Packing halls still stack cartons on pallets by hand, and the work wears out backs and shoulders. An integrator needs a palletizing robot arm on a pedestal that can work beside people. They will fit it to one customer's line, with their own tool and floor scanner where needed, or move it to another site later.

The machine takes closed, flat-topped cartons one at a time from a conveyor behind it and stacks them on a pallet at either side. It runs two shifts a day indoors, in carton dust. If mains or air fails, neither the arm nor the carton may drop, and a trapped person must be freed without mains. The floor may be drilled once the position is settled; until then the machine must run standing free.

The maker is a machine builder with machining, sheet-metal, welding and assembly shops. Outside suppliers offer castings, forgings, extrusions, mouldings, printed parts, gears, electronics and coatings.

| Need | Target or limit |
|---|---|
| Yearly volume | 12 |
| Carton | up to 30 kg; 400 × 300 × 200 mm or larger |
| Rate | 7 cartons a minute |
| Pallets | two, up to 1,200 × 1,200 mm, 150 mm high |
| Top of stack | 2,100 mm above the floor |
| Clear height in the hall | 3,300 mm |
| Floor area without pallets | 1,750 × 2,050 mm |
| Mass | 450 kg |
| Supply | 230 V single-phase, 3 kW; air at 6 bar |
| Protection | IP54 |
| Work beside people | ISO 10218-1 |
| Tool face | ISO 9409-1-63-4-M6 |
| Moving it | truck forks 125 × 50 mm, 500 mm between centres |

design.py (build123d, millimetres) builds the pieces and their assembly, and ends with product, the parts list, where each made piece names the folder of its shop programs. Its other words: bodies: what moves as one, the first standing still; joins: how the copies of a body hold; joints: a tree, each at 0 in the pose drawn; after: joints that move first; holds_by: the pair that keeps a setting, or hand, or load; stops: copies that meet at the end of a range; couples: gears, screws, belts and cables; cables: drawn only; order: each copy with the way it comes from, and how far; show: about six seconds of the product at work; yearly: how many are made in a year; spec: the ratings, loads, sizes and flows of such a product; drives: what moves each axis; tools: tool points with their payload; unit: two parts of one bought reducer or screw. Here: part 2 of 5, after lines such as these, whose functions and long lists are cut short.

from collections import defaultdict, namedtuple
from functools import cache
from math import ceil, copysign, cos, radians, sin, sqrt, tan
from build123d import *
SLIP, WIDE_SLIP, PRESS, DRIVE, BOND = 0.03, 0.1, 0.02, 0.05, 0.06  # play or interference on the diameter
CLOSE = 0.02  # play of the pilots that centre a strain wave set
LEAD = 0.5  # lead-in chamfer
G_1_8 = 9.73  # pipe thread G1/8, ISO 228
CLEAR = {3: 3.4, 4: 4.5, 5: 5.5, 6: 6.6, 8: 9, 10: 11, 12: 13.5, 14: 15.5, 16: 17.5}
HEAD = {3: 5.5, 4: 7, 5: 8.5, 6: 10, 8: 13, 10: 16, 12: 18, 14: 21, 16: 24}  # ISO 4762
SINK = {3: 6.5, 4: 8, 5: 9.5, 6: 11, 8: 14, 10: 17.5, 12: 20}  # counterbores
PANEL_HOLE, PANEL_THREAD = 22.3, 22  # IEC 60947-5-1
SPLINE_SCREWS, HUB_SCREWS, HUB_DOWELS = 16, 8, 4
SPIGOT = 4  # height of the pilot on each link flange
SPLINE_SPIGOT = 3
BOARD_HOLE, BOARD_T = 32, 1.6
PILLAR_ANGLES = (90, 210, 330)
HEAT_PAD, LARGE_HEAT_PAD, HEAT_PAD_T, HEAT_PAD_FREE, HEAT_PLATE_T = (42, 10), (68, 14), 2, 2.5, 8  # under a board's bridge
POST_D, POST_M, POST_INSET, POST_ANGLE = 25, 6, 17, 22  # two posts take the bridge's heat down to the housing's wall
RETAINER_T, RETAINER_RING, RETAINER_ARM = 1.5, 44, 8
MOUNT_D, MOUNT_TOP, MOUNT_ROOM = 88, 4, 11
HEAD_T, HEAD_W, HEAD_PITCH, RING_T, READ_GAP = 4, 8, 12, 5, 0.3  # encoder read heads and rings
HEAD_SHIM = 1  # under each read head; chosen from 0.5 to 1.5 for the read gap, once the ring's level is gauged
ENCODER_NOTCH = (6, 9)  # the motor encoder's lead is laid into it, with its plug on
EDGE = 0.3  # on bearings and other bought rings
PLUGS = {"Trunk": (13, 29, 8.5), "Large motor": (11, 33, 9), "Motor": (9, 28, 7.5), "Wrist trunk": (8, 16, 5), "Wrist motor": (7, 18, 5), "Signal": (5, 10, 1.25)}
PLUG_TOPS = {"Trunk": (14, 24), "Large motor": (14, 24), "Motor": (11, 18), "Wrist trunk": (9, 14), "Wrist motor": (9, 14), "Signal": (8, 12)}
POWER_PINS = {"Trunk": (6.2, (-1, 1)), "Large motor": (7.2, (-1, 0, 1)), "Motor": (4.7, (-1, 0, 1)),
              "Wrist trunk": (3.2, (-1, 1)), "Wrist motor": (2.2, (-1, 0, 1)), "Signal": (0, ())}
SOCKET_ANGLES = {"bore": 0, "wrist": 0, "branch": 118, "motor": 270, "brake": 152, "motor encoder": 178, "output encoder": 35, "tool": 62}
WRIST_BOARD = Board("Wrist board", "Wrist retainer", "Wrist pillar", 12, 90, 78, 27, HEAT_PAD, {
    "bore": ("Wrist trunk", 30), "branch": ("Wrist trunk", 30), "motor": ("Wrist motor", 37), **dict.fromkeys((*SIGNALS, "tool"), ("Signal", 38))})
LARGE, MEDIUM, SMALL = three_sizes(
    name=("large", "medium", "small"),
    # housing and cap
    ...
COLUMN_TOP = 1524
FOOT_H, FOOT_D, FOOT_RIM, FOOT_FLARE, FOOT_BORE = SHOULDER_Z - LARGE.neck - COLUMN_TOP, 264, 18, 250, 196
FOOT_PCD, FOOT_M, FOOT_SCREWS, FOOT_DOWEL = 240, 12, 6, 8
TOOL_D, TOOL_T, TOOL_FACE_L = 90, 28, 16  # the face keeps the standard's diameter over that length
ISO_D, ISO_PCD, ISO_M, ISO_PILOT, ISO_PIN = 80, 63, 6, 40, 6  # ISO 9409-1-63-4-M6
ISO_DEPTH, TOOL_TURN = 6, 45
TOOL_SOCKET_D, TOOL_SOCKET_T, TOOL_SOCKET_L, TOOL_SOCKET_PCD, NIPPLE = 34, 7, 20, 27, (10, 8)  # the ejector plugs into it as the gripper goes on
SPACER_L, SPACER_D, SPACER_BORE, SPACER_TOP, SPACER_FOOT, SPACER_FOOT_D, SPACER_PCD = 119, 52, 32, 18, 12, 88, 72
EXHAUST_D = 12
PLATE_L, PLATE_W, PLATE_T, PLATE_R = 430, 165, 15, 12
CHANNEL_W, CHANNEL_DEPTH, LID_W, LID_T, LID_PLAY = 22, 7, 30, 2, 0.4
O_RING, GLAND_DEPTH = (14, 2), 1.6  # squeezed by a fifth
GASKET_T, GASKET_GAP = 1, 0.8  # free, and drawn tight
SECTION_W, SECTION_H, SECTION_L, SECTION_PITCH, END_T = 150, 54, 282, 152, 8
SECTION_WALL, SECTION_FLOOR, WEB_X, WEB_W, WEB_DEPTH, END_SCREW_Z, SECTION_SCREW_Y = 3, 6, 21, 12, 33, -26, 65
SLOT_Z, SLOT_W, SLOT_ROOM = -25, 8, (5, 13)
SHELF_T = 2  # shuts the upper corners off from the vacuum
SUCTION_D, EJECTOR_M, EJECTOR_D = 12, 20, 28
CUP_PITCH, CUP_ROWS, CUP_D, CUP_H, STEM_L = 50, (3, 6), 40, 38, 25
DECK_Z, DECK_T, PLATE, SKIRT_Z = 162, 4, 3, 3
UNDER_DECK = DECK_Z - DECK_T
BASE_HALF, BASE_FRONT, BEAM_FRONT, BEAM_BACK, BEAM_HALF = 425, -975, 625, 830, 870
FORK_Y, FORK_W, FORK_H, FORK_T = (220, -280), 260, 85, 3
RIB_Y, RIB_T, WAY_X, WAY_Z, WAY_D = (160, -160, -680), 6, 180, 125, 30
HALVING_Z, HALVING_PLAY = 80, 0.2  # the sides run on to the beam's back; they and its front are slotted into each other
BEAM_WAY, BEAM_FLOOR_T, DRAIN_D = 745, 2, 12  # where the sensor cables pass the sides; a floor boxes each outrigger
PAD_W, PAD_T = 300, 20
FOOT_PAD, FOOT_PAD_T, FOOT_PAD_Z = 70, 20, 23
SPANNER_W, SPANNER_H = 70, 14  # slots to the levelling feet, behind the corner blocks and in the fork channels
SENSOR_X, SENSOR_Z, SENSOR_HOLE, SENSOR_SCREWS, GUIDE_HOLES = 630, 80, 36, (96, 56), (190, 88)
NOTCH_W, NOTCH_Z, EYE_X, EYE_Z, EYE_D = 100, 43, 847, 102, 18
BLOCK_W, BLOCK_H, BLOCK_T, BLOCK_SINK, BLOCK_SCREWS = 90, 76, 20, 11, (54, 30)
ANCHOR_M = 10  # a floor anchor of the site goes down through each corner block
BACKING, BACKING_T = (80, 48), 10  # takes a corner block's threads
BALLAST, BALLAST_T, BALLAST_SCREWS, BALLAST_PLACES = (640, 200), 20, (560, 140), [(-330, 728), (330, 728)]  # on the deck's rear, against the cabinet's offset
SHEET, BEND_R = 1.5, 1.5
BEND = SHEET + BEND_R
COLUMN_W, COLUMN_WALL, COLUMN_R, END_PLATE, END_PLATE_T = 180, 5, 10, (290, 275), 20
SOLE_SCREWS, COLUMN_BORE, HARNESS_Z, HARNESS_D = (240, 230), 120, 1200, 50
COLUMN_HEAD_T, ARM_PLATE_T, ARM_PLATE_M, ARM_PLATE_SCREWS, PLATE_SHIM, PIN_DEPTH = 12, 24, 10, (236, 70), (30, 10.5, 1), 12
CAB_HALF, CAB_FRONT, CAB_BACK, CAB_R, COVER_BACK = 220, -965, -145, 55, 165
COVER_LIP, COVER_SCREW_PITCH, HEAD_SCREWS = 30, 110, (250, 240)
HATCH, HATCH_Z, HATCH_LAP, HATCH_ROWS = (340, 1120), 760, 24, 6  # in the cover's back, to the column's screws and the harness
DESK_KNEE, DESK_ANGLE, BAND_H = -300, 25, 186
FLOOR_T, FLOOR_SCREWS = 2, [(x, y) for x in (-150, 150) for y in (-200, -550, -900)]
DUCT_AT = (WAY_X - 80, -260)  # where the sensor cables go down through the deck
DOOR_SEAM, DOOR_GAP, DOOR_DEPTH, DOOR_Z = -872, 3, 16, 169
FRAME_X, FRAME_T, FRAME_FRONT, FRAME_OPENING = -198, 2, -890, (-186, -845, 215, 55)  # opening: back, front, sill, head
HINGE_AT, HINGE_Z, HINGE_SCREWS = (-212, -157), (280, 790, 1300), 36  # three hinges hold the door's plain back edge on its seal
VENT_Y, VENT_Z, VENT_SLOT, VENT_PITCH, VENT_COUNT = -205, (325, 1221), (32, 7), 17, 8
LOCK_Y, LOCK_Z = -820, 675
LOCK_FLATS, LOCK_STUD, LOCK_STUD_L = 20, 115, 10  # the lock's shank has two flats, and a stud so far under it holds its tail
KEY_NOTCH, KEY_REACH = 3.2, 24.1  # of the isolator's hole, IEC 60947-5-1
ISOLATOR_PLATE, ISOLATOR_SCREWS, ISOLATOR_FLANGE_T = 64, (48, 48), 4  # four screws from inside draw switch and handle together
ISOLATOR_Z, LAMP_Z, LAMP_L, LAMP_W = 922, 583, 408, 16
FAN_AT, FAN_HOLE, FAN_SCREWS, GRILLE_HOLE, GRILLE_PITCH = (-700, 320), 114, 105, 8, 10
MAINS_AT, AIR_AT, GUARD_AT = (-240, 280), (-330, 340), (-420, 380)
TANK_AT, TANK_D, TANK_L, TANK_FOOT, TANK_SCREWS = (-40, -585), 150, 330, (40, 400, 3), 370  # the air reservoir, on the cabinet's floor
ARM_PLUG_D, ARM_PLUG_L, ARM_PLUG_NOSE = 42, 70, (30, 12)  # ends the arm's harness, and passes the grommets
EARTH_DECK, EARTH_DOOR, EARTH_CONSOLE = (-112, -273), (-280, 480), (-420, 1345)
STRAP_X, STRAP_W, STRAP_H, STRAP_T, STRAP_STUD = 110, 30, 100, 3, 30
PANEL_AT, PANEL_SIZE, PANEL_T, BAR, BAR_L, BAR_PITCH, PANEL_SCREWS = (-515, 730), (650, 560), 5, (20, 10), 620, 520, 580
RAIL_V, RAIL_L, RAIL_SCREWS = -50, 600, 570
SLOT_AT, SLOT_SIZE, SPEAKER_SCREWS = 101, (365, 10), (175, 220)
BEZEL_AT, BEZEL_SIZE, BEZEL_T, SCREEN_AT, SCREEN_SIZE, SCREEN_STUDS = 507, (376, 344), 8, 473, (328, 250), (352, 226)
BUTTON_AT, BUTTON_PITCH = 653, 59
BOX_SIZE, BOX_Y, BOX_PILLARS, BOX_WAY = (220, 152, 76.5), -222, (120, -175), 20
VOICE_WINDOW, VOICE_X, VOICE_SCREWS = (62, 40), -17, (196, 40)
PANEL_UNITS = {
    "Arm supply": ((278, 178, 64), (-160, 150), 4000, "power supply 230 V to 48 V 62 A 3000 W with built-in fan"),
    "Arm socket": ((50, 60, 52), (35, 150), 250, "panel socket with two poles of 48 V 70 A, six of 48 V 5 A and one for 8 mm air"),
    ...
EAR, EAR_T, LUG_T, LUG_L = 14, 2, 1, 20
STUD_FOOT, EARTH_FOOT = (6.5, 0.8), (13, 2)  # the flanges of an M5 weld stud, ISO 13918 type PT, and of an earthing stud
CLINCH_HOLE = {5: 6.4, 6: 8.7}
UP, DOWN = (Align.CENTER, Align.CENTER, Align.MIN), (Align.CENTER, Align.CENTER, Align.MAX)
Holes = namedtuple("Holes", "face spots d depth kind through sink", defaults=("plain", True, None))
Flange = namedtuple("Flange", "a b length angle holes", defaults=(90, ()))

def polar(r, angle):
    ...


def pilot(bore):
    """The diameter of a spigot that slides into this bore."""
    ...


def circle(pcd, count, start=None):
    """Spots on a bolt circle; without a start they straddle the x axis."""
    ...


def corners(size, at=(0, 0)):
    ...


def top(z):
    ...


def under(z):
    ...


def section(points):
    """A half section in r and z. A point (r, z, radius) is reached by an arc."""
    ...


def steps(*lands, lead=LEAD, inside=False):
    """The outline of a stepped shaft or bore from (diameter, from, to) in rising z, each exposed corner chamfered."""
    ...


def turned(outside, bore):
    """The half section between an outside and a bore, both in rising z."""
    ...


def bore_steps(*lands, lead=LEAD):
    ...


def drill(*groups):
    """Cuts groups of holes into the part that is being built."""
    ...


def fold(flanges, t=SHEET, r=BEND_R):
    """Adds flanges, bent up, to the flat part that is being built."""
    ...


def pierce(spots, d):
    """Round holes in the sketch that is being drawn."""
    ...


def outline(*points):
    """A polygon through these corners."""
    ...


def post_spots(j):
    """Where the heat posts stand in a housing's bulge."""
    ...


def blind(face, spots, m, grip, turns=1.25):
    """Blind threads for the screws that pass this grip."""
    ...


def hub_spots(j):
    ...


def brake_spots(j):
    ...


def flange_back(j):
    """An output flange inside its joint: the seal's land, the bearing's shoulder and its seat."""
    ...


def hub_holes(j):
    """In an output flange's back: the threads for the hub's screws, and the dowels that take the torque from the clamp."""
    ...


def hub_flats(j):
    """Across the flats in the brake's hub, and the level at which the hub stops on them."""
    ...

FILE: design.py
def encoder_mount_outline(j):
    roof = j.mount_z + MOUNT_ROOM
    outside = [(j.brake_d, j.mount_z, j.mount_top)] if j.brake_d >= MOUNT_D else [(j.brake_d, j.mount_z, roof - 2), (MOUNT_D, roof - 2, j.mount_top)]
    return steps(*outside), bore_steps((j.mount_room, j.mount_z, roof), (j.tube_d + 2, roof, j.mount_top))


def head_reach(j):
    """From the axis to the middle of a read head."""
    return j.encoder_d / 2 - 3


def head_place(j, encoder):
    return Rot(Z=SOCKET_ANGLES[encoder]) * Pos(head_reach(j), 0)


def head_spots(j, encoder, offsets=(-HEAD_PITCH / 2, HEAD_PITCH / 2)):
    return [tuple((head_place(j, encoder) * Pos(0, y)).position)[:2] for y in offsets]


def encoder_mount_holes(j):
    face = top(j.mount_top)
    return [Holes(face, brake_spots(j), CLEAR[j.brake_m], MOUNT_ROOM + MOUNT_TOP, sink=(SINK[j.brake_m], j.brake_m + 0.5)),
            Holes(face, pillar_spots(j.board), 3, j.pillar_thread, "tap"), Holes(face, head_spots(j, "motor encoder") + head_spots(j, "output encoder"), CLEAR[3], MOUNT_TOP)]


def make_encoder_mount(j):
    with BuildPart() as part:
        revolve(turned(*encoder_mount_outline(j)), Axis.Z)
        with Locations(Pos(0, 0, j.mount_z) * Rot(Z=SOCKET_ANGLES["motor encoder"])):
            Box(j.brake_d, *ENCODER_NOTCH, align=(Align.MIN, Align.CENTER, Align.MIN), mode=Mode.SUBTRACT)
        drill(*encoder_mount_holes(j))
    return part.part


def head_blank(hole):
    """The plan of a read head, and of its shim."""
    with BuildSketch() as sketch:
        SlotCenterToCenter(HEAD_PITCH, HEAD_W, rotation=90)
        pierce([(0, -HEAD_PITCH / 2), (0, HEAD_PITCH / 2)], hole)
    return sketch.sketch


def make_encoder_shim():
    with BuildPart() as part:
        extrude(head_blank(CLEAR[3]), amount=HEAD_SHIM)
    return part.part


def make_heat_block():
    """Takes a wrist bridge's watt or two to the encoder mount."""
    with BuildPart() as part:
        Box(*HEAT_PAD, WRIST_BOARD.pillar_l - HEAT_PAD_T, align=UP)
    return part.part


def heat_plate_blank(j):
    (x, y), _ = post_spots(j)
    near, far = 0.5 - j.board.bridge + j.board.pad[1] / 2, x - POST_D / 2
    with BuildSketch() as sketch:
        with Locations((near, 0)):
            Rectangle(near - far, 2 * y + POST_D, align=(Align.MAX, Align.CENTER))
        fillet(sketch.vertices(), POST_D / 2)
        with Locations((far, 0)):
            RectangleRounded(2 * (near - j.board.pad[1] - 1 - far), j.heat_notch, 4, mode=Mode.SUBTRACT)
        pierce(post_spots(j), 8)
    return sketch.sketch


def make_heat_plate(j):
    """Lies under the bridge, clear of the motor and brake, and stands on the heat posts."""
    with BuildPart() as part:
        extrude(heat_plate_blank(j), amount=HEAT_PLATE_T)
    return part.part


def heat_post_outline(j):
    return steps((POST_D, j.seam_z, j.heat_z)), bore_steps((9, j.seam_z, j.heat_z))


def make_heat_post(j):
    with BuildPart() as part:
        revolve(turned(*heat_post_outline(j)), Axis.Z)
    return part.part


def pillar_spots(board):
    return [polar(board.pcd / 2, a) for a in PILLAR_ANGLES]


def power_pins(kind):
    return [(0, k * PLUGS[kind][2]) for k in POWER_PINS[kind][1]]


def make_board(board):
    with BuildPart() as part:
        with BuildSketch():
            Circle(board.d / 2)
            Circle(BOARD_HOLE / 2, mode=Mode.SUBTRACT)
            pierce(pillar_spots(board), 3.2)
            for name, (kind, r) in board.sockets.items():
                for _, y in power_pins(kind):
                    pierce([Rot(Z=SOCKET_ANGLES[name]) * Pos(r, y)], POWER_PINS[kind][0])
        extrude(amount=BOARD_T)
    return part.part


def retainer_blank(board):
    with BuildSketch() as sketch:
        Circle(RETAINER_RING / 2)
        with PolarLocations(board.pcd / 4, 3, PILLAR_ANGLES[0]):
            SlotCenterToCenter(board.pcd / 2, RETAINER_ARM)
        Circle(BOARD_HOLE / 2 + 1, mode=Mode.SUBTRACT)
        pierce(pillar_spots(board), CLEAR[3])
    return sketch.sketch


def make_retainer(board):
    with BuildPart() as part:
        extrude(retainer_blank(board), amount=RETAINER_T)
    return part.part


# ================================================================ Tool
ISO_Z = SMALL.out_z - TOOL_T
TOOL_SOCKET_Z = ISO_Z + ISO_DEPTH


def tool_flange_outline(j=SMALL):
    """The last joint's output flange, which ends in the ISO face."""
    floor = TOOL_SOCKET_Z + TOOL_SOCKET_T
    return ([*steps((ISO_D, ISO_Z, ISO_Z + TOOL_FACE_L), (TOOL_D, ISO_Z + TOOL_FACE_L, j.out_z), lead=1), *flange_back(j)],
            bore_steps((ISO_PILOT, ISO_Z, TOOL_SOCKET_Z), (TOOL_SOCKET_D, TOOL_SOCKET_Z, floor), (j.tube_seat, floor, j.flange_top)))


def tool_socket_screws():
    return circle(TOOL_SOCKET_PCD, 2, 90)


def tool_flange_holes(j=SMALL):
    return [*hub_holes(j), Holes(under(ISO_Z), circle(ISO_PCD, 4), ISO_M, 14, "tap", False), Holes(under(ISO_Z), [(ISO_PCD / 2, 0)], ISO_PIN, 7, "ream", False),
            blind(under(TOOL_SOCKET_Z + TOOL_SOCKET_T), tool_socket_screws(), 3, TOOL_SOCKET_T / 2, 1.5)]


def make_tool_flange():
    with BuildPart() as part:
        revolve(turned(*tool_flange_outline()), Axis.Z)
        drill(*tool_flange_holes())
    return part.part


def spacer_outline():
    neck = SPACER_L - SPACER_TOP
    return (steps((SPACER_FOOT_D, 0, SPACER_FOOT), (SPACER_D, SPACER_FOOT, neck), (ISO_D, neck, SPACER_L), (pilot(ISO_PILOT), SPACER_L, SPACER_L + SPIGOT)),
            bore_steps((SPACER_BORE, 0, SPACER_L + SPIGOT)))


def spacer_holes():
    return [Holes(top(SPACER_L), circle(ISO_PCD, 4, 0), CLEAR[ISO_M], SPACER_TOP), Holes(top(SPACER_L), [polar(ISO_PCD / 2, TOOL_TURN)], ISO_PIN, 8, "ream", False),
            Holes(under(0), circle(ISO_PCD, 4, 0), 9, SPACER_FOOT), Holes(under(0), circle(SPACER_PCD, 4), 6, SPACER_FOOT, "tap"),
            Holes(Plane((0, SPACER_D / 2, SPACER_L / 2), x_dir=(-1, 0, 0), z_dir=(0, 1, 0)), [(0, 0)], EXHAUST_D, (SPACER_D - SPACER_BORE) / 2 + 2)]


def make_tool_spacer():
    with BuildPart() as part:
        revolve(turned(*spacer_outline()), Axis.Z)
        drill(*spacer_holes())
    return part.part


def section_places():
    return [(k * SECTION_PITCH, 0) for k in (-1, 0, 1)]


def section_screws():
    return [spot for at in section_places() for spot in corners((2 * WEB_X, 2 * SECTION_SCREW_Y), at)]


def gripper_plate_holes():
    return [Holes(under(-PLATE_T), circle(SPACER_PCD, 4), CLEAR[6], PLATE_T, sink=(SINK[6], 6.5)),
            Holes(top(0), section_screws(), CLEAR[6], PLATE_T, sink=(SINK[6], 6.5)), Holes(top(0), [(0, 0)], EJECTOR_M, PLATE_T - CHANNEL_DEPTH, "tap")]


def gripper_plate_blank():
    with BuildSketch() as sketch:
        RectangleRounded(PLATE_L, PLATE_W, PLATE_R)
    return sketch.sketch


def channel_plan(width):  # takes the vacuum to the three sections
    with BuildSketch() as sketch:
        SlotCenterToCenter(2 * SECTION_PITCH, width)
    return sketch.sketch


def make_gripper_plate():
    with BuildPart() as part:
        extrude(gripper_plate_blank(), amount=-PLATE_T)
        for width, depth in ((CHANNEL_W, CHANNEL_DEPTH), (LID_W, LID_T)):
            with BuildSketch(top(-PLATE_T)):
                add(channel_plan(width))
            extrude(amount=depth, mode=Mode.SUBTRACT)
        drill(*gripper_plate_holes())
    return part.part


def channel_lid_blank():
    with BuildSketch() as sketch:
        add(channel_plan(LID_W - LID_PLAY))
        pierce(section_places(), SUCTION_D)
    return sketch.sketch


def make_channel_lid():  # closes the channel, flush with the plate
    with BuildPart() as part:
        extrude(channel_lid_blank(), amount=LID_T)
    return part.part


def section_profile():
    """The gripper's extrusion: a vacuum chamber under two dead ones, two screw webs and a T-slot in each side."""
    half, (deep, high) = SECTION_W / 2, SLOT_ROOM
    with BuildSketch() as chamber:
        with Locations((0, -SECTION_WALL)):
            Rectangle(SECTION_W - 2 * SECTION_WALL, SECTION_H - SECTION_WALL - SECTION_FLOOR, align=(Align.CENTER, Align.MAX))
        with Locations((-WEB_X, 0), (WEB_X, 0)):
            Rectangle(WEB_W, WEB_DEPTH, align=(Align.CENTER, Align.MAX), mode=Mode.SUBTRACT)
        with Locations((-half, SLOT_Z), (half, SLOT_Z)):
            Rectangle(2 * (deep + 4), high + 4, mode=Mode.SUBTRACT)
        with Locations((-half, -WEB_DEPTH), (half, -WEB_DEPTH)):
            Rectangle(2 * (half - WEB_X), SHELF_T, align=(Align.CENTER, Align.MIN), mode=Mode.SUBTRACT)
    with BuildSketch() as sketch:
        Rectangle(SECTION_W, SECTION_H, align=(Align.CENTER, Align.MAX))
        add(chamber.sketch, mode=Mode.SUBTRACT)
        with Locations((-half, SLOT_Z), (half, SLOT_Z)):
            Rectangle(6, SLOT_W, mode=Mode.SUBTRACT)
        with Locations((2 + deep / 2 - half, SLOT_Z), (half - 2 - deep / 2, SLOT_Z)):
            Rectangle(deep, high, mode=Mode.SUBTRACT)
    return sketch.sketch


def cup_spots():
    across, along = CUP_ROWS
    return [((i - (across - 1) / 2) * CUP_PITCH, (k - (along - 1) / 2) * CUP_PITCH) for i in range(across) for k in range(along)]


def section_ends():
    return [Plane((0, s * SECTION_L / 2, 0), x_dir=(-s, 0, 0), z_dir=(0, s, 0)) for s in (-1, 1)]


def end_screws():
    return [(-WEB_X, END_SCREW_Z), (WEB_X, END_SCREW_Z)]


def gripper_section_holes():
    return [Holes(top(0), corners((2 * WEB_X, 2 * SECTION_SCREW_Y)), 6, 14, "tap", False),
            Holes(top(0), [(0, 0)], SUCTION_D, SECTION_WALL, sink=(O_RING[0] + 2 * O_RING[1], GLAND_DEPTH)),
            Holes(under(-SECTION_H), cup_spots(), G_1_8, SECTION_FLOOR, "tap"), *(Holes(face, end_screws(), 5, 14, "tap", False) for face in section_ends())]


def make_gripper_section():
    with BuildPart() as part:
        with BuildSketch(Plane.XZ):
            add(section_profile())
        extrude(amount=SECTION_L / 2, both=True)
        drill(*gripper_section_holes())
    return part.part


def end_cap_holes():
    return [Holes(top(END_T), end_screws(), CLEAR[5], END_T, sink=(SINK[5], 5))]


def end_cap_blank():
    with BuildSketch() as sketch:
        RectangleRounded(SECTION_W, SECTION_H, 2, align=(Align.CENTER, Align.MAX))
    return sketch.sketch


def make_end_cap():
    with BuildPart() as part:
        extrude(end_cap_blank(), amount=END_T)
        drill(*end_cap_holes())
    return part.part


def end_gasket_blank():
    with BuildSketch() as sketch:
        with Locations((0, -SECTION_H / 2)):
            RectangleRounded(SECTION_W - 1, SECTION_H - 1, 2)
        pierce(end_screws(), CLEAR[5])
    return sketch.sketch


def make_end_gasket():
    with BuildPart() as part:
        extrude(end_gasket_blank(), amount=GASKET_T)
    return part.part


# ================================================================ Base
def flat(blank, t, flanges=(), holes=()):
    """A piece cut from sheet or plate, then bent or tapped."""
    with BuildPart() as part:
        extrude(blank, amount=t)
        fold(flanges, t, max(t, BEND_R))
        drill(*holes)
    return part.part


def sole_screws():
    return [(x * SOLE_SCREWS[0] / 2, y * SOLE_SCREWS[1] / 2) for x in (-1, 0, 1) for y in (-1, 0, 1) if x or y]


COVER_MID, COVER_L = (CAB_BACK + COVER_BACK) / 2, COVER_BACK - CAB_BACK
COVER_SCREWS = [(s * (CAB_HALF - BEND - COVER_LIP / 2), COVER_MID + k * COVER_SCREW_PITCH) for s in (-1, 1) for k in (-1, 0, 1)]
TANK_SPOTS = [(TANK_AT[0], TANK_AT[1] + s * TANK_SCREWS / 2) for s in (-1, 1)]
BALLAST_SPOTS = [spot for at in BALLAST_PLACES for spot in corners(BALLAST_SCREWS, at)]


def deck_blank():
    with BuildSketch() as sketch:
        with Locations((0, BASE_FRONT)):
            Rectangle(2 * BASE_HALF, BEAM_FRONT - BASE_FRONT, align=(Align.CENTER, Align.MIN))
        with Locations((0, BEAM_FRONT)):
            Rectangle(2 * BEAM_HALF, BEAM_BACK - BEAM_FRONT, align=(Align.CENTER, Align.MIN))
        pierce(sole_screws(), CLEAR[16])
        pierce([DUCT_AT], WAY_D)
        pierce(FLOOR_SCREWS + COVER_SCREWS + TANK_SPOTS + BALLAST_SPOTS, CLINCH_HOLE[6])
    return sketch.sketch


def make_deck():
    return flat(deck_blank(), DECK_T)


def skirt(left, right, bottom=SKIRT_Z):
    with Locations((left, bottom)):
        Rectangle(right - left, UNDER_DECK - bottom, align=(Align.MIN, Align.MIN))


def halving(places, end):
    """Slots for a plate that crosses this one, with that end at half height."""
    with Locations(*((u, HALVING_Z) for u in places)):
        Rectangle(PLATE + HALVING_PLAY, UNDER_DECK, align=(Align.CENTER, end), mode=Mode.SUBTRACT)


def base_side_blank():
    with BuildSketch() as sketch:
        skirt(BASE_FRONT + PLATE, BEAM_BACK - PLATE)
        with Locations(*((y, 0) for y in FORK_Y)):
            RectangleRounded(FORK_W, 2 * FORK_H, FORK_T, mode=Mode.SUBTRACT)
        halving([BEAM_FRONT + PLATE / 2], Align.MIN)
        pierce([(BEAM_WAY, WAY_Z)], WAY_D)
    return sketch.sketch


def make_base_side():
    return flat(base_side_blank(), PLATE)


def block_places(half):
    return [(s * (half - BLOCK_W / 2), SKIRT_Z + BLOCK_H / 2) for s in (-1, 1)]


def block_screws(half):
    return [spot for at in block_places(half) for spot in corners(BLOCK_SCREWS, at)]


def block_seats(half):
    """Behind each corner block: the holes for its screws, and the slot through which a spanner sets the foot."""
    pierce(block_screws(half), CLEAR[8])
    with Locations(*((x, SKIRT_Z) for x, _ in block_places(half))):
        RectangleRounded(SPANNER_W, 2 * SPANNER_H, 2, mode=Mode.SUBTRACT)


def base_front_blank():
    with BuildSketch() as sketch:
        skirt(-BASE_HALF, BASE_HALF)
        block_seats(BASE_HALF)
    return sketch.sketch


def make_base_front():
    return flat(base_front_blank(), PLATE)


def beam_front_blank():
    with BuildSketch() as sketch:
        skirt(-BEAM_HALF, BEAM_HALF)
        for at in ((-SENSOR_X, SENSOR_Z), (SENSOR_X, SENSOR_Z)):
            pierce([at], SENSOR_HOLE)
            pierce(corners(SENSOR_SCREWS, at), CLEAR[6])
            pierce(corners(GUIDE_HOLES, at), CLEAR[8])
        pierce([(WAY_X, WAY_Z)], WAY_D)
        halving([s * (BASE_HALF - PLATE / 2) for s in (-1, 1)], Align.MAX)
    return sketch.sketch


def make_beam_front():
    return flat(beam_front_blank(), PLATE)


def beam_back_blank():
    with BuildSketch() as sketch:
        skirt(-BEAM_HALF, BEAM_HALF)
        pierce([(-EYE_X, EYE_Z), (EYE_X, EYE_Z)], EYE_D)
        block_seats(BEAM_HALF)
    return sketch.sketch


def make_beam_back():
    return flat(beam_back_blank(), PLATE)


def beam_end_blank():
    with BuildSketch() as sketch:
        skirt(BEAM_FRONT + PLATE, BEAM_BACK - PLATE)
        with Locations((BEAM_BACK - PLATE, UNDER_DECK)):
            RectangleRounded(2 * NOTCH_W, 2 * (UNDER_DECK - NOTCH_Z), 4, mode=Mode.SUBTRACT)
    return sketch.sketch


def make_beam_end():
    return flat(beam_end_blank(), PLATE)


def beam_floor_blank():
    """Between a side and the beam's end; it is cut round the foot's pad and the corner block's backing."""
    end, front, back = BEAM_HALF - PLATE, BEAM_FRONT + PLATE, BEAM_BACK - PLATE
    with BuildSketch() as sketch:
        with Locations((end, back)):
            Rectangle(end - BASE_HALF, back - front, align=(Align.MAX, Align.MAX))
            Rectangle(FOOT_PAD, FOOT_PAD + BACKING_T, align=(Align.MAX, Align.MAX), mode=Mode.SUBTRACT)
            Rectangle(BLOCK_W, BACKING_T, align=(Align.MAX, Align.MAX), mode=Mode.SUBTRACT)
        pierce([(SENSOR_X, BEAM_WAY)], DRAIN_D)
    return sketch.sketch


def make_beam_floor():
    return flat(beam_floor_blank(), BEAM_FLOOR_T)


def fork_channel_blank():
    with BuildSketch() as sketch:
        Rectangle(2 * (BASE_HALF - PLATE), FORK_W - 2 * FORK_T)
    return sketch.sketch


def fork_channel_flanges():
    x, y, leg = BASE_HALF - PLATE, FORK_W / 2 - FORK_T, FORK_H - SKIRT_Z - FORK_T
    slots = [(x + s * (x - 10 - SPANNER_W / 2), leg, (SPANNER_W, 2 * SPANNER_H)) for s in (-1, 1)]
    return [Flange((-x, -y), (x, -y), leg, holes=slots), Flange((x, y), (-x, y), leg)]


def make_fork_channel():
    return flat(fork_channel_blank(), FORK_T, fork_channel_flanges())


def cross_rib_blank():
    with BuildSketch() as sketch:
        skirt(PLATE - BASE_HALF, BASE_HALF - PLATE, FORK_H + FORK_T)
        pierce([(WAY_X, WAY_Z)], WAY_D)
    return sketch.sketch


def make_cross_rib():
    return flat(cross_rib_blank(), RIB_T)

def column_pad_blank():
    with BuildSketch() as sketch:
        Rectangle(PAD_W, RIB_Y[0] - RIB_Y[1] - RIB_T)
        Circle(COLUMN_W / 2 - 10, mode=Mode.SUBTRACT)
    return sketch.sketch


def column_pad_holes():
    return [Holes(top(PAD_T), sole_screws(), 16, PAD_T, "tap")]


def make_column_pad():
    return flat(column_pad_blank(), PAD_T, holes=column_pad_holes())


def foot_pad_blank():
    with BuildSketch() as sketch:
        Rectangle(FOOT_PAD, FOOT_PAD)
    return sketch.sketch


def foot_pad_holes():
    return [Holes(top(FOOT_PAD_T), [(0, 0)], 16, FOOT_PAD_T, "tap")]


def make_foot_pad():
    return flat(foot_pad_blank(), FOOT_PAD_T, holes=foot_pad_holes())


def block_backing_blank():
    with BuildSketch() as sketch:
        Rectangle(*BACKING)
    return sketch.sketch


def block_backing_holes():
    return [Holes(top(BACKING_T), corners(BLOCK_SCREWS), 8, BACKING_T, "tap")]


def make_block_backing():
    return flat(block_backing_blank(), BACKING_T, holes=block_backing_holes())


def corner_block_blank():
    with BuildSketch() as sketch:
        RectangleRounded(BLOCK_W, BLOCK_H, 5)
    return sketch.sketch


def corner_block_holes():
    return [Holes(top(BLOCK_T), corners(BLOCK_SCREWS), CLEAR[8], BLOCK_T, sink=(SINK[8], BLOCK_SINK)),
            Holes(Plane((0, BLOCK_H / 2, BLOCK_T / 2), x_dir=(1, 0, 0), z_dir=(0, 1, 0)), [(0, 0)], CLEAR[ANCHOR_M], BLOCK_H)]


def make_corner_block():
    return flat(corner_block_blank(), BLOCK_T, holes=corner_block_holes())


def ballast_plate_blank():
    with BuildSketch() as sketch:
        RectangleRounded(*BALLAST, 10)
        pierce(corners(BALLAST_SCREWS), 8)
    return sketch.sketch


def make_ballast_plate():
    return flat(ballast_plate_blank(), BALLAST_T)


# ================================================================ Column
TUBE_Z, HEAD_TOP = DECK_Z + END_PLATE_T, COLUMN_TOP - ARM_PLATE_T - PLATE_SHIM[2]
TUBE_L = HEAD_TOP - COLUMN_HEAD_T - TUBE_Z


def column_tube_holes():
    return [Holes(Plane((0, -COLUMN_W / 2, HARNESS_Z - TUBE_Z), x_dir=(1, 0, 0), z_dir=(0, -1, 0)), [(0, 0)], HARNESS_D, COLUMN_WALL)]


def make_column_tube():
    with BuildPart() as part:
        with BuildSketch():
            RectangleRounded(COLUMN_W, COLUMN_W, COLUMN_R)
            RectangleRounded(COLUMN_W - 2 * COLUMN_WALL, COLUMN_W - 2 * COLUMN_WALL, COLUMN_R - COLUMN_WALL, mode=Mode.SUBTRACT)
        extrude(amount=TUBE_L)
        drill(*column_tube_holes())
    return part.part


def column_plate_blank():
    with BuildSketch() as sketch:
        RectangleRounded(*END_PLATE, 15)
        Circle(COLUMN_BORE / 2, mode=Mode.SUBTRACT)
    return sketch.sketch


def column_sole_holes():
    return [Holes(top(END_PLATE_T), sole_screws(), CLEAR[16], END_PLATE_T)]


def make_column_sole():
    return flat(column_plate_blank(), END_PLATE_T, holes=column_sole_holes())


def arm_plate_screws():
    return corners(ARM_PLATE_SCREWS) + corners(ARM_PLATE_SCREWS[::-1])


def column_head_holes():
    return [Holes(top(COLUMN_HEAD_T), arm_plate_screws(), ARM_PLATE_M, COLUMN_HEAD_T, "tap")]


def make_column_head():
    return flat(column_plate_blank(), COLUMN_HEAD_T, holes=column_head_holes())


def arm_plate_holes():
    """The foot's threads and pins, the cover's threads, and the screws to the head, whose holes allow for the weld's shrinkage."""
    face = top(ARM_PLATE_T)
    return [Holes(face, circle(FOOT_PCD, FOOT_SCREWS), FOOT_M, ARM_PLATE_T, "tap"), Holes(face, circle(FOOT_PCD, 2, 0), FOOT_DOWEL, PIN_DEPTH, "ream", False),
            blind(face, corners(HEAD_SCREWS), 5, SHEET, 2), Holes(face, arm_plate_screws(), ARM_PLATE_M + 2, ARM_PLATE_T, sink=(SINK[ARM_PLATE_M], ARM_PLATE_M + 1))]


def make_arm_plate():
    return flat(column_plate_blank(), ARM_PLATE_T, holes=arm_plate_holes())


def cover_back_blank():
    """The cover's top, seen from below; its back is the flange."""
    with BuildSketch() as sketch:
        with Locations((0, CAB_BACK)):
            Rectangle(2 * (CAB_HALF - SHEET), COVER_L - BEND, align=(Align.CENTER, Align.MIN))
        Circle(FOOT_D / 2 + 2, mode=Mode.SUBTRACT)
        pierce(corners(HEAD_SCREWS), CLEAR[5])
    return sketch.sketch


def hatch_screws():
    """About the hatch's middle."""
    return [(s * (HATCH[0] + HATCH_LAP) / 2, (HATCH[1] + HATCH_LAP) * (k / (HATCH_ROWS - 1) - 0.5)) for s in (-1, 1) for k in range(HATCH_ROWS)]


def cover_back_flanges():
    half, down = CAB_HALF - SHEET, COLUMN_TOP - BEND_R - HATCH_Z
    holes = [(half, down, HATCH), *((half + u, down + v, CLINCH_HOLE[5]) for u, v in hatch_screws())]
    return [Flange((half, COVER_BACK - BEND), (-half, COVER_BACK - BEND), COLUMN_TOP - BEND_R - DECK_Z, holes=holes)]


def make_cover_back():
    return flat(cover_back_blank(), SHEET, cover_back_flanges())


def cover_hatch_blank():
    with BuildSketch() as sketch:
        RectangleRounded(HATCH[0] + 2 * HATCH_LAP, HATCH[1] + 2 * HATCH_LAP, 10)
        pierce(hatch_screws(), CLEAR[6])
    return sketch.sketch


def make_cover_hatch():
    return flat(cover_hatch_blank(), SHEET)


def cover_side_blank():
    with BuildSketch() as sketch:
        with Locations((0, BEND)):
            Rectangle(COVER_L, COLUMN_TOP + SHEET - DECK_Z - BEND, align=(Align.CENTER, Align.MIN))
    return sketch.sketch


def cover_side_flanges():
    half = COVER_L / 2 - 2 * SHEET
    return [Flange((-half, BEND), (half, BEND), COVER_LIP, holes=[(half + k * COVER_SCREW_PITCH, COVER_LIP / 2, 8) for k in (-1, 0, 1)])]


def make_cover_side():
    return flat(cover_side_blank(), SHEET, cover_side_flanges())


# ================================================================ Cabinet
FALL = tan(radians(DESK_ANGLE))
CAB_CORNER = CAB_FRONT + CAB_R


def desk_z(y):
    """The plane of the desk's underside."""
    return COLUMN_TOP - (DESK_KNEE - y) * FALL


def seam_z(y):
    """The plane in which the console sits on the cabinet."""
    return desk_z(y) - BAND_H


def corner_edge(level, angle):
    """The height of a sloping edge so far round one of the cabinet's corners."""
    return level(CAB_CORNER - CAB_R * cos(radians(angle)))


def below_edge(level):
    """What lies under a sloping edge of the cabinet's wall. The edge is square through the sheet all round."""
    half, wide, base = CAB_HALF - CAB_R, 4 * SHEET, (Align.CENTER, Align.MIN)
    with BuildPart() as corner:
        for angle in range(0, 91, 10):
            out = Vector(polar(1, angle - 90))
            with BuildSketch(Plane(Vector(half, CAB_CORNER) + out * CAB_R, x_dir=out, z_dir=out.cross(Vector(0, 0, 1)))):
                Rectangle(wide, corner_edge(level, angle), align=base)
        loft()
    with BuildPart() as part:
        with BuildSketch(Plane.YZ):
            add(outline((CAB_CORNER, 0), (CAB_CORNER, level(CAB_CORNER)), (0, level(0)), (0, 0)))
        extrude(amount=CAB_HALF + wide / 2, both=True)
        with Locations((0, CAB_FRONT)):
            Box(2 * half, wide, level(CAB_FRONT), align=UP)
        add([corner.part, corner.part.mirror(Plane.YZ)])
    return part.part


def cabinet_wall(left_end):
    """The cabinet's outer wall in plan: up the far side, round the front, and on the door side as far as left_end."""
    with BuildSketch() as sketch:
        for inset, mode in ((0, Mode.ADD), (SHEET, Mode.SUBTRACT)):
            RectangleRounded(2 * (CAB_HALF - inset), 2 * (-CAB_FRONT - inset), CAB_R - inset, mode=mode)
        add(outline((-2 * CAB_HALF, left_end), (0, left_end), (0, CAB_BACK), (2 * CAB_HALF, CAB_BACK),
                    (2 * CAB_HALF, 2 * CAB_FRONT), (-2 * CAB_HALF, 2 * CAB_FRONT)), mode=Mode.INTERSECT)
    return sketch.sketch


def grille_spots(rows=6):
    """Holes too small for a finger, staggered over the fan."""
    spots = [((i + k % 2 / 2) * GRILLE_PITCH, k * GRILLE_PITCH * sin(radians(60))) for i in range(-rows, rows + 1) for k in range(-rows, rows + 1)]
    return [(FAN_AT[0] + y, FAN_AT[1] + z) for y, z in spots if 2 * GRILLE_PITCH < Vector(y, z).length + 1 < (FAN_HOLE - GRILLE_HOLE) / 2 + 1]


def shell_side_holes():
    """In the far side, by y and z: the fan's grille and screws, mains inlet, guard socket and air inlet."""
    return [(grille_spots(), GRILLE_HOLE), (corners((FAN_SCREWS, FAN_SCREWS), FAN_AT), CLEAR[4]), ([MAINS_AT, GUARD_AT], 20.5), ([AIR_AT], 16.5)]


def shell_front_holes():
    with BuildSketch() as sketch:
        with Locations((0, ISOLATOR_Z)):
            Circle(PANEL_HOLE / 2)
            Rectangle(KEY_NOTCH, KEY_REACH - PANEL_HOLE / 2, align=(Align.CENTER, Align.MIN))
            with GridLocations(*ISOLATOR_SCREWS, 2, 2):
                Circle(CLEAR[4] / 2)
        with Locations((0, LAMP_Z)):
            SlotOverall(LAMP_L, LAMP_W, rotation=90)
    return sketch.sketch


def make_cabinet_shell():
    with BuildPart() as part:
        extrude(cabinet_wall(DOOR_SEAM), amount=COLUMN_TOP)
        split(bisect_by=top(DECK_Z), keep=Keep.TOP)
        add(below_edge(seam_z), mode=Mode.INTERSECT)
        with BuildSketch(Plane.XZ.offset(-CAB_FRONT)):
            add(shell_front_holes())
        extrude(amount=-SHEET, mode=Mode.SUBTRACT)
        drill(*(Holes(Plane.YZ.offset(CAB_HALF), spots, d, SHEET) for spots, d in shell_side_holes()))
    return part.part


STRAP_STUDS = [(s * STRAP_X, seam_z(CAB_FRONT) + STRAP_STUD) for s in (-1, 1)]


def make_console_band():
    with BuildPart() as part:
        extrude(cabinet_wall(CAB_BACK), amount=COLUMN_TOP)
        add(below_edge(desk_z), mode=Mode.INTERSECT)
        add(below_edge(seam_z), mode=Mode.SUBTRACT)
    return part.part


KNEE_TANGENT = BEND_R * tan(radians(DESK_ANGLE / 2))
DESK_L = (DESK_KNEE - CAB_FRONT) / cos(radians(DESK_ANGLE)) - KNEE_TANGENT


def screen_studs():
    return corners(SCREEN_STUDS, (0, -SCREEN_AT))


def button_spots():
    return [(k * BUTTON_PITCH, -BUTTON_AT) for k in range(-2, 3)]


def speaker_screws():
    return [(s * SPEAKER_SCREWS[0], -SPEAKER_SCREWS[1]) for s in (-1, 1)]


def desk_blank():
    with BuildSketch() as sketch:
        Rectangle(2 * CAB_HALF, DESK_L, align=(Align.CENTER, Align.MAX))
        fillet(sketch.vertices().group_by(Axis.Y)[0], CAB_R + 2)
        with Locations((0, -SLOT_AT)):
            SlotOverall(*SLOT_SIZE, mode=Mode.SUBTRACT)
        with Locations((0, -SCREEN_AT)):
            RectangleRounded(SCREEN_SIZE[0] + 2, SCREEN_SIZE[1] + 2, 3, mode=Mode.SUBTRACT)
        with Locations((0, -BUTTON_AT)):
            RectangleRounded(5 * BUTTON_PITCH, 42, 10, mode=Mode.SUBTRACT)
        pierce(screen_studs() + speaker_screws(), CLEAR[5])
    return sketch.sketch


def desk_flanges():
    holes = [(CAB_HALF + s * BOX_PILLARS[0] / 2, BOX_PILLARS[1] - DESK_KNEE - KNEE_TANGENT, CLEAR[5]) for s in (-1, 1)]
    return [Flange((CAB_HALF, 0), (-CAB_HALF, 0), CAB_BACK - DESK_KNEE - KNEE_TANGENT, DESK_ANGLE, [*holes, (CAB_HALF, BOX_Y - DESK_KNEE - KNEE_TANGENT, BOX_WAY)])]


def make_console_desk():
    return flat(desk_blank(), SHEET, desk_flanges())


def bezel_blank():
    with BuildSketch() as sketch:
        with Locations((0, -BEZEL_AT)):
            RectangleRounded(*BEZEL_SIZE, 12)
        with Locations((0, -SCREEN_AT)):
            RectangleRounded(*SCREEN_SIZE, 4, mode=Mode.SUBTRACT)
        pierce(button_spots(), PANEL_HOLE)
    return sketch.sketch


def bezel_holes():
    return [Holes(top(BEZEL_T), screen_studs(), 5, BEZEL_T, "ream")]


def make_screen_bezel():
    return flat(bezel_blank(), BEZEL_T, holes=bezel_holes())


def top_box_blank():
    """The box's lid, seen from below; its four walls are flanges."""
    with BuildSketch() as sketch:
        Rectangle(BOX_SIZE[0] - 2 * BEND, BOX_SIZE[1] - 2 * BEND)
        pierce([(s * BOX_PILLARS[0] / 2, BOX_PILLARS[1] - BOX_Y) for s in (-1, 1)], CLEAR[5])
    return sketch.sketch


def top_box_flanges():
    x, y, wall = BOX_SIZE[0] / 2 - BEND, BOX_SIZE[1] / 2 - BEND, BOX_SIZE[2] - BEND
    middle = BOX_SIZE[2] / 2 - BEND
    front = [(x - VOICE_X, middle, VOICE_WINDOW), *((u, v, CLEAR[3]) for u, v in corners(VOICE_SCREWS, (x, middle)))]
    return [Flange((-x, -y), (x, -y), wall, holes=front), Flange((x, y), (-x, y), wall), Flange((x, -y), (x, y), wall), Flange((-x, y), (-x, -y), wall)]


def make_top_box():
    return flat(top_box_blank(), SHEET, top_box_flanges())


def cabinet_floor_blank():
    inside = CAB_HALF - SHEET
    with BuildSketch() as sketch:
        RectangleRounded(2 * inside, 2 * (-CAB_FRONT - SHEET), CAB_R - SHEET)
        add(outline((-2 * inside, DOOR_SEAM), (FRAME_X - FRAME_T, DOOR_SEAM), (FRAME_X - FRAME_T, CAB_BACK), (2 * inside, CAB_BACK),
                    (2 * inside, 2 * CAB_FRONT), (-2 * inside, 2 * CAB_FRONT)), mode=Mode.INTERSECT)
        pierce(FLOOR_SCREWS + TANK_SPOTS, 8)
        pierce([EARTH_DECK], EARTH_FOOT[0] + 7)
        pierce([DUCT_AT], WAY_D)
    return sketch.sketch


def make_cabinet_floor():
    return flat(cabinet_floor_blank(), FLOOR_T)


BACK_EDGE = CAB_HALF - SHEET - BEND


def cabinet_back_blank():
    wing = seam_z(CAB_BACK) - 36  # from here up it reaches the console's sides
    with BuildSketch() as sketch:
        with Locations((0, DECK_Z + BEND + 1)):
            Rectangle(2 * BACK_EDGE, COLUMN_TOP - DECK_Z - 2 * BEND - 1, align=(Align.CENTER, Align.MIN))
        with Locations((0, DECK_Z)):
            Rectangle(2 * (CAB_HALF - BEND - COVER_LIP - 4), 2 * BEND, align=(Align.CENTER, Align.MIN))
        add(outline(*((s * (CAB_HALF - SHEET - 0.5), z) for s, z in ((-1, wing), (1, wing), (1, COLUMN_TOP - 2 * BEND), (-1, COLUMN_TOP - 2 * BEND)))))
        pierce([(0, HARNESS_Z)], HARNESS_D)
    return sketch.sketch


def cabinet_back_flanges():
    half, out = BOX_SIZE[0] / 2 + 80, CAB_BACK - BEND_R - BOX_PILLARS[1]
    return [Flange((half, COLUMN_TOP - BEND), (-half, COLUMN_TOP - BEND), out + 15, holes=[(half + s * BOX_PILLARS[0] / 2, out, CLINCH_HOLE[5]) for s in (-1, 1)]),
            Flange((BACK_EDGE, DECK_Z + 20), (BACK_EDGE, seam_z(CAB_BACK) - 40), 20)]


def make_cabinet_back():
    return flat(cabinet_back_blank(), SHEET, cabinet_back_flanges())


# The door's frame is drawn as seen from outside: across is -y.
def frame_opening(grow=0):
    back, front, sill, head = FRAME_OPENING
    back, front, rise = back + grow, front - grow, grow / cos(radians(DESK_ANGLE)) - head
    return outline((-back, sill - grow), (-front, sill - grow), (-front, seam_z(front) + rise), (-back, seam_z(back) + rise))


def hinge_screws():
    return [(-HINGE_AT[1] + 7, z + s * HINGE_SCREWS / 2) for z in HINGE_Z for s in (-1, 1)]


def frame_corners():
    front = FRAME_FRONT + 2 * FRAME_T
    return [(-CAB_BACK, DECK_Z + FLOOR_T), (-front, DECK_Z + FLOOR_T), (-front, seam_z(front) + 4), (-CAB_BACK, seam_z(CAB_BACK) + 4)]


def door_frame_blank():
    with BuildSketch() as sketch:
        add(outline(*frame_corners()))
        add(frame_opening(), mode=Mode.SUBTRACT)
        pierce(hinge_screws(), CLEAR[5])
    return sketch.sketch


def shortened(a, b, first, last):
    way = (Vector(b) - Vector(a)).normalized()
    return tuple(Vector(a) + way * first)[:2], tuple(Vector(b) - way * last)[:2]


def door_frame_flanges():
    _, b, c, d = frame_corners()
    reach = CAB_HALF - SHEET + FRAME_X - 2 * FRAME_T
    return [Flange(*shortened(b, c, 0, 12), reach), Flange(*shortened(c, d, 4, 6), reach - 0.5)]


def make_door_frame():
    return flat(door_frame_blank(), FRAME_T, door_frame_flanges())


# The door is drawn as seen from inside: across is y.
def door_corners():
    front, back, drop = DOOR_SEAM + DOOR_GAP + BEND, CAB_BACK - 4, (DOOR_GAP + BEND) / cos(radians(DESK_ANGLE))
    return [(front, DOOR_Z + BEND), (back, DOOR_Z + BEND), (back, seam_z(back) - drop), (front, seam_z(front) - drop)]


def double_d(play=0):
    """The lock's shank, or with play its hole."""
    with BuildSketch() as sketch:
        Circle((PANEL_THREAD + play) / 2)
        Rectangle(LOCK_FLATS + play, 2 * PANEL_THREAD, mode=Mode.INTERSECT)
    return sketch.sketch


def door_blank():
    with BuildSketch() as sketch:
        add(outline(*door_corners()))
        with Locations(*((VENT_Y, z) for z in VENT_Z)), GridLocations(0, VENT_PITCH, 1, VENT_COUNT):
            SlotOverall(*VENT_SLOT, mode=Mode.SUBTRACT)
        with Locations((LOCK_Y, LOCK_Z)):
            add(double_d(PANEL_HOLE - PANEL_THREAD), mode=Mode.SUBTRACT)
        pierce([(LOCK_Y, LOCK_Z - LOCK_STUD)], CLEAR[5])
    return sketch.sketch


def door_flanges():
    a, b, c, d = door_corners()
    return [Flange(*edge, DOOR_DEPTH - BEND) for edge in (shortened(a, b, 0, 22), shortened(c, d, 24, 0), (d, a))]


def make_door():
    return flat(door_blank(), SHEET, door_flanges())


def strap_blank():
    with BuildSketch() as sketch:
        RectangleRounded(STRAP_W, STRAP_H, 4)
        with Locations((0, STRAP_STUD + STRAP_H / 4)):
            SlotCenterToCenter(STRAP_H / 2, CLEAR[6], rotation=90, mode=Mode.SUBTRACT)
    return sketch.sketch


def make_console_strap():
    return flat(strap_blank(), STRAP_T)


def panel_bar_holes():
    return [Holes(top(BAR[1]), [(s * PANEL_SCREWS / 2, 0) for s in (-1, 1)], 6, BAR[1], "tap")]


def make_panel_bar():
    with BuildPart() as part:
        Box(BAR_L, *BAR, align=UP)
        drill(*panel_bar_holes())
    return part.part


def unit_screws(size, at=(0, 0)):
    return corners((size[0] + EAR, size[1] - EAR), at)[:: 1 if size[1] > 100 else 3]


def rail_screws():
    return [(k * RAIL_SCREWS / 2, RAIL_V) for k in (-1, 1)]


def mounting_plate_blank():
    with BuildSketch() as sketch:
        RectangleRounded(*PANEL_SIZE, 6)
        pierce(corners((PANEL_SCREWS, BAR_PITCH)), 8)
    return sketch.sketch


def mounting_plate_holes():
    return [Holes(top(PANEL_T), [spot for size, at, *_ in PANEL_UNITS.values() for spot in unit_screws(size, at)] + rail_screws(), 4, PANEL_T, "tap")]


def make_mounting_plate():
    return flat(mounting_plate_blank(), PANEL_T, holes=mounting_plate_holes())


# ================================================================ Bought parts
def rings(*lands, holes=(), edge=0):
    """A round part from (outside, bore, from, to); edge chamfers each ring."""
    with BuildPart() as part:
        for d, bore, z0, z1 in lands:
            revolve(turned(steps((d, z0, z1), lead=edge), bore_steps((bore, z0, z1), lead=edge)), Axis.Z)
        drill(*holes)
    return part.part


def make_cap_screw(m, length):
    with BuildPart() as part:
        revolve(section([(0, -length), (m / 2 - 0.4, -length), (m / 2, 0.4 - length), (m / 2, 0), (HEAD[m] / 2, 0),
                         (HEAD[m] / 2, 0.9 * m), (HEAD[m] / 2 - 0.1 * m, m), (0, m)]), Axis.Z)
        with BuildSketch(top(m)):
            RegularPolygon({3: 2.5, 4: 3, 5: 4, 6: 5, 8: 6, 10: 8, 12: 10, 14: 12, 16: 14}[m] / 2, 6, major_radius=False)
        extrude(amount=-0.55 * m, mode=Mode.SUBTRACT)
    return part.part


def make_button_screw(m, length):
    head, high, key = {3: (5.7, 1.65, 2), 4: (7.6, 2.2, 2.5), 5: (9.5, 2.75, 3), 6: (10.5, 3.3, 4)}[m]
    with BuildPart() as part:
        revolve(section([(0, -length), (m / 2, -length), (m / 2, 0), (head / 2, 0), (head / 2, 0.15 * high), (0.65 * key, high, -0.6 * head), (0, high)]), Axis.Z)
        with BuildSketch(top(high)):
            RegularPolygon(key / 2, 6, major_radius=False)
        extrude(amount=-0.6 * high, mode=Mode.SUBTRACT)
    return part.part


def make_nut(m, flats, high):
    with BuildPart() as part:
        with BuildSketch():
            RegularPolygon(flats / 2, 6, major_radius=False)
            Circle(m / 2, mode=Mode.SUBTRACT)
        extrude(amount=high)
    return part.part


def make_pin(d, length):
    with BuildPart() as part:
        Cylinder(d / 2, length, align=UP)
        chamfer(part.edges().filter_by(GeomType.CIRCLE), 0.4)
    return part.part


def make_diamond_pin(d, length, shank):
    """Its shank is pressed in; its nose locates along y only."""
    with BuildPart() as part:
        with BuildSketch():
            add(outline((0.35 * d, 0), (0, 0.7 * d), (-0.35 * d, 0), (0, -0.7 * d)))
        extrude(amount=length)
        add(make_pin(d - CLOSE, length), mode=Mode.INTERSECT)
        add(make_pin(d + PRESS, shank))
    return part.part


def make_set_screw(m, length):
    with BuildPart() as part:
        Cylinder(m / 2, length, align=DOWN)
        chamfer(part.edges().group_by(Axis.Z)[0], m / 6)
        with BuildSketch():
            RegularPolygon(m / 4, 6, major_radius=False)
        extrude(amount=-2, mode=Mode.SUBTRACT)
    return part.part


def make_pillar(m, flats, length, stud):
    with BuildPart() as part:
        with BuildSketch():
            RegularPolygon(flats / 2, 6, major_radius=False)
        extrude(amount=length)
        Cylinder(m / 2, stud, align=DOWN)
        with Locations((0, 0, length)):
            Cylinder(m / 2, 2.5 * m, align=DOWN, mode=Mode.SUBTRACT)
    return part.part


def make_bearing_outer(j):
    return rings((j.bearing_d, j.bearing_split + 0.1, j.bearing_z, j.bearing_top), edge=LEAD)


def make_bearing_inner(j):
    return rings((j.bearing_split, j.bearing_bore, j.bearing_z, j.bearing_top), edge=LEAD)


def make_circular_spline(j):
    return rings((j.spline_d, j.cup_d + 0.1, j.spline_z, j.spline_top),
                 (j.spline_pilot - CLOSE, j.cup_d + 0.1, j.spline_z - SPLINE_SPIGOT, j.spline_top + SPLINE_SPIGOT - 0.5),
                 holes=[Holes(top(j.spline_top), circle(j.spline_pcd, SPLINE_SCREWS), CLEAR[j.spline_m], j.spline_w)], edge=EDGE)


def make_flexspline(j):
    return rings((j.hub_d - CLOSE, j.tube_d + 0.5, j.hub_z, j.hub_z + j.hub_t), (j.cup_d, j.hub_d - 1, j.cup_z, j.cup_z + 1),
                 (j.cup_d, j.cup_d - 2, j.cup_z, j.spline_top), holes=[Holes(top(j.hub_z + j.hub_t), hub_spots(j), CLEAR[j.hub_m], j.hub_t)])


def make_wave_generator(j):
    return rings((j.cup_d - 2.1, 0.75 * j.cup_d, j.spline_z + 2, j.spline_top), (0.8 * j.cup_d, j.journal - 1, j.spline_z + 4, j.spline_top), edge=EDGE)


def make_stator(j):
    end = j.stator_z + j.stator_l
    return rings((j.stator_d - BOND, j.stator_bore, j.stator_z + j.winding, end - j.winding), (j.stator_d - 5, j.stator_bore + 3, j.stator_z, end), edge=EDGE)


def make_rotor(j):
    return rings((j.stator_bore - 1, j.rotor_seat, j.stator_z + j.winding, j.stator_z + j.stator_l - j.winding), edge=EDGE)


def brake_disc_z(j):
    return j.mount_z - 7, j.mount_z - 3


def make_brake(j):
    (low, high), bore = brake_disc_z(j), j.journal + 9
    return rings((j.brake_d, bore, j.brake_z, low - 0.1), (j.brake_d, j.brake_pcd - 7, low - 0.1, high + 0.1), (j.brake_d, bore, high + 0.1, j.mount_z),
                 holes=[Holes(top(j.mount_z), brake_spots(j), CLEAR[j.brake_m], j.brake_l)])


def make_brake_disc(j):
    """Its hub slides over the shaft's flats, and the motor's encoder ring keeps it there."""
    across, z = hub_flats(j)
    with BuildPart() as part:
        add(rings((j.journal + 7, j.ring_seat - 2, z, j.shaft_end - RING_T - 0.1), (j.brake_pcd - 9, j.journal, *brake_disc_z(j)), edge=EDGE))
        with BuildSketch(top(z)):
            Circle(j.journal / 2)
            Rectangle(j.collar, across, mode=Mode.INTERSECT)
        extrude(amount=j.shaft_end - z, mode=Mode.SUBTRACT)
    return part.part


def make_encoder_head():
    with BuildPart() as part:
        extrude(head_blank(3), amount=HEAD_T)
    return part.part


def plug_nose(kind):
    """The plan of a plug's nose, keyed by two cut corners."""
    width, length, _ = PLUGS[kind]
    with BuildSketch() as sketch:
        Rectangle(width - 2, length - 2)
        chamfer(sketch.vertices().group_by(Axis.X)[-1], 1.2)
    return sketch.sketch


def make_socket(kind):
    high, _ = PLUG_TOPS[kind]
    with BuildPart() as part:
        Box(*PLUGS[kind][:2], high, align=UP)
        with BuildSketch(top(2)):
            add(plug_nose(kind))
        extrude(amount=high, mode=Mode.SUBTRACT)
        for spot in power_pins(kind):
            with Locations(spot):
                Cylinder(POWER_PINS[kind][0] / 2 - 0.1, BOARD_T + 1, align=DOWN)
    return part.part


def make_plug(kind):
    with BuildPart() as part:
        add(blocks((*PLUGS[kind][:2], *PLUG_TOPS[kind])))
        with BuildSketch(top(2.5)):
            add(plug_nose(kind))
        extrude(amount=PLUG_TOPS[kind][0] - 2.5)
    return part.part


def make_cup():
    r, fold_h = CUP_D / 2, 9
    folds = [p for k in range(3) for p in ((r, 1 + k * (fold_h + 2)), (r, 3 + k * (fold_h + 2)), (r - 6, 7.5 + k * (fold_h + 2)))]
    with BuildPart() as part:
        revolve(section([(r, 0), *folds[1:], (10, 31), (10, CUP_H), (6, CUP_H), (6, 29), *((x - 2.5, z) for x, z in reversed(folds[2:])), (r - 2, 0)]), Axis.Z)
    return part.part


def make_cup_stem():
    with BuildPart() as part:
        with BuildSketch():
            RegularPolygon(8, 6, major_radius=False)
        extrude(amount=-8)
        Cylinder(7, STEM_L, align=DOWN)
        Cylinder(6.2, STEM_L + 8, align=DOWN)
        Cylinder(G_1_8 / 2, SECTION_FLOOR, align=UP)
        Cylinder(2, 3 * STEM_L, mode=Mode.SUBTRACT)
    return part.part


def blocks(*boxes, holes=()):
    """A boxy part from (width, height, from, to), with an optional middle."""
    with BuildPart() as part:
        for w, h, z0, z1, *at in boxes:
            with BuildSketch(top(z0)):
                with Locations(at[0] if at else (0, 0)):
                    RectangleRounded(w, h, min(w, h, 16) / 5)
            extrude(amount=z1 - z0)
        drill(*holes)
    return part.part


def make_panel_unit(size):
    return blocks((size[0] + 2 * EAR, size[1], 0, EAR_T), (*size[:2], EAR_T, size[2]), holes=[Holes(top(EAR_T), unit_screws(size), CLEAR[4], EAR_T)])


def arm_socket_face():
    (_, high, deep), *_ = PANEL_UNITS["Arm socket"]
    return Plane((0, high / 2, deep / 2), x_dir=(1, 0, 0), z_dir=(0, 1, 0))


def make_arm_socket():
    with BuildPart() as part:
        add(make_panel_unit(PANEL_UNITS["Arm socket"][0]))
        drill(Holes(arm_socket_face(), [(0, 0)], *ARM_PLUG_NOSE))
    return part.part


def make_arm_plug():
    with BuildPart() as part:
        add(rings((ARM_PLUG_D, 0, 0, ARM_PLUG_L - 14), (ARM_PLUG_D - 12, 0, ARM_PLUG_L - 14, ARM_PLUG_L)))
        Cylinder(ARM_PLUG_NOSE[0] / 2, ARM_PLUG_NOSE[1] - 1, align=DOWN)
    return part.part


TANK_AXIS = TANK_D / 2 + 10
TANK_PORT, TANK_PORT_DEPTH = TANK_AXIS + TANK_D / 2 + 15, 12


def make_air_reservoir():
    with BuildPart() as part:
        with Locations(Pos(0, 0, TANK_AXIS) * Rot(X=90)):
            Cylinder(TANK_D / 2, TANK_L)
        fillet(part.edges().filter_by(GeomType.CIRCLE), TANK_D / 3)
        add(blocks((*TANK_FOOT[:2], 0, TANK_FOOT[2]), *((TANK_FOOT[0], 6, 0, TANK_AXIS, (0, s * TANK_L / 4)) for s in (-1, 1))))
        add(rings((18, 0, TANK_AXIS, TANK_PORT)))
        drill(Holes(top(TANK_FOOT[2]), [(0, s * TANK_SCREWS / 2) for s in (-1, 1)], 8, TANK_FOOT[2]), Holes(top(TANK_PORT), [(0, 0)], 8.1, TANK_PORT_DEPTH))
    return part.part


def make_din_rail():  # IEC 60715 TS 35 x 7.5
    with BuildPart() as part:
        with BuildSketch(Plane.YZ):
            add(outline((-13.5, 0), (13.5, 0), (13.5, 6.5), (17.5, 6.5), (17.5, 7.5), (12.5, 7.5), (12.5, 1),
                        (-12.5, 1), (-12.5, 7.5), (-17.5, 7.5), (-17.5, 6.5), (-13.5, 6.5)))
        extrude(amount=RAIL_L / 2, both=True)
        drill(Holes(top(1), [(u, 0) for u, _ in rail_screws()], CLEAR[4], 1))
    return part.part


def make_rail_unit(size):
    with BuildPart() as part:
        add(blocks((*size[:2], 3, 0.7 * size[2]), (size[0], 45, 0.7 * size[2], size[2])))
        with BuildSketch(Plane.YZ):
            add(outline((-18, 3), (18, 3), (16.9, 6.5), (17.5, 6.5), (17.5, 7.5), (-17.5, 7.5), (-17.5, 6.5), (-16.9, 6.5)))
            with Locations((-20, 3), (20, 3)):  # frees the two catches
                Rectangle(1.5, 16, align=(Align.CENTER, Align.MIN))
        extrude(amount=size[0], both=True, mode=Mode.SUBTRACT)
    return part.part


def make_stop_button():
    with BuildPart() as part:
        revolve(section([(0, -45), (11, -45), (11, 0), (15, 0), (15, 6), (10, 6), (10, 14), (19, 14), (19, 20), (0, 27, -30)]), Axis.Z)
    return part.part


def make_isolator_handle():
    with BuildPart() as part:
        add(blocks((ISOLATOR_PLATE, ISOLATOR_PLATE, 0, 10), (14, 54, 10, 34)))
        Cylinder(27, 20, align=UP)
        Cylinder(PANEL_THREAD / 2, 14, align=DOWN)
        Box(KEY_NOTCH - 0.2, KEY_REACH - PANEL_HOLE / 2 - 0.2, SHEET - 0.1, align=(Align.CENTER, Align.MIN, Align.MAX))
        drill(Holes(under(0), corners(ISOLATOR_SCREWS), 4, 8))
    return part.part

def make_lamp():
    with BuildPart() as part:
        with BuildSketch(top(-SHEET)):
            SlotOverall(LAMP_L - 0.6, LAMP_W - 0.6, rotation=90)
        extrude(amount=SHEET + 1)
        add(blocks((LAMP_W + 16, LAMP_L + 16, -SHEET - 10, -SHEET)))
    return part.part
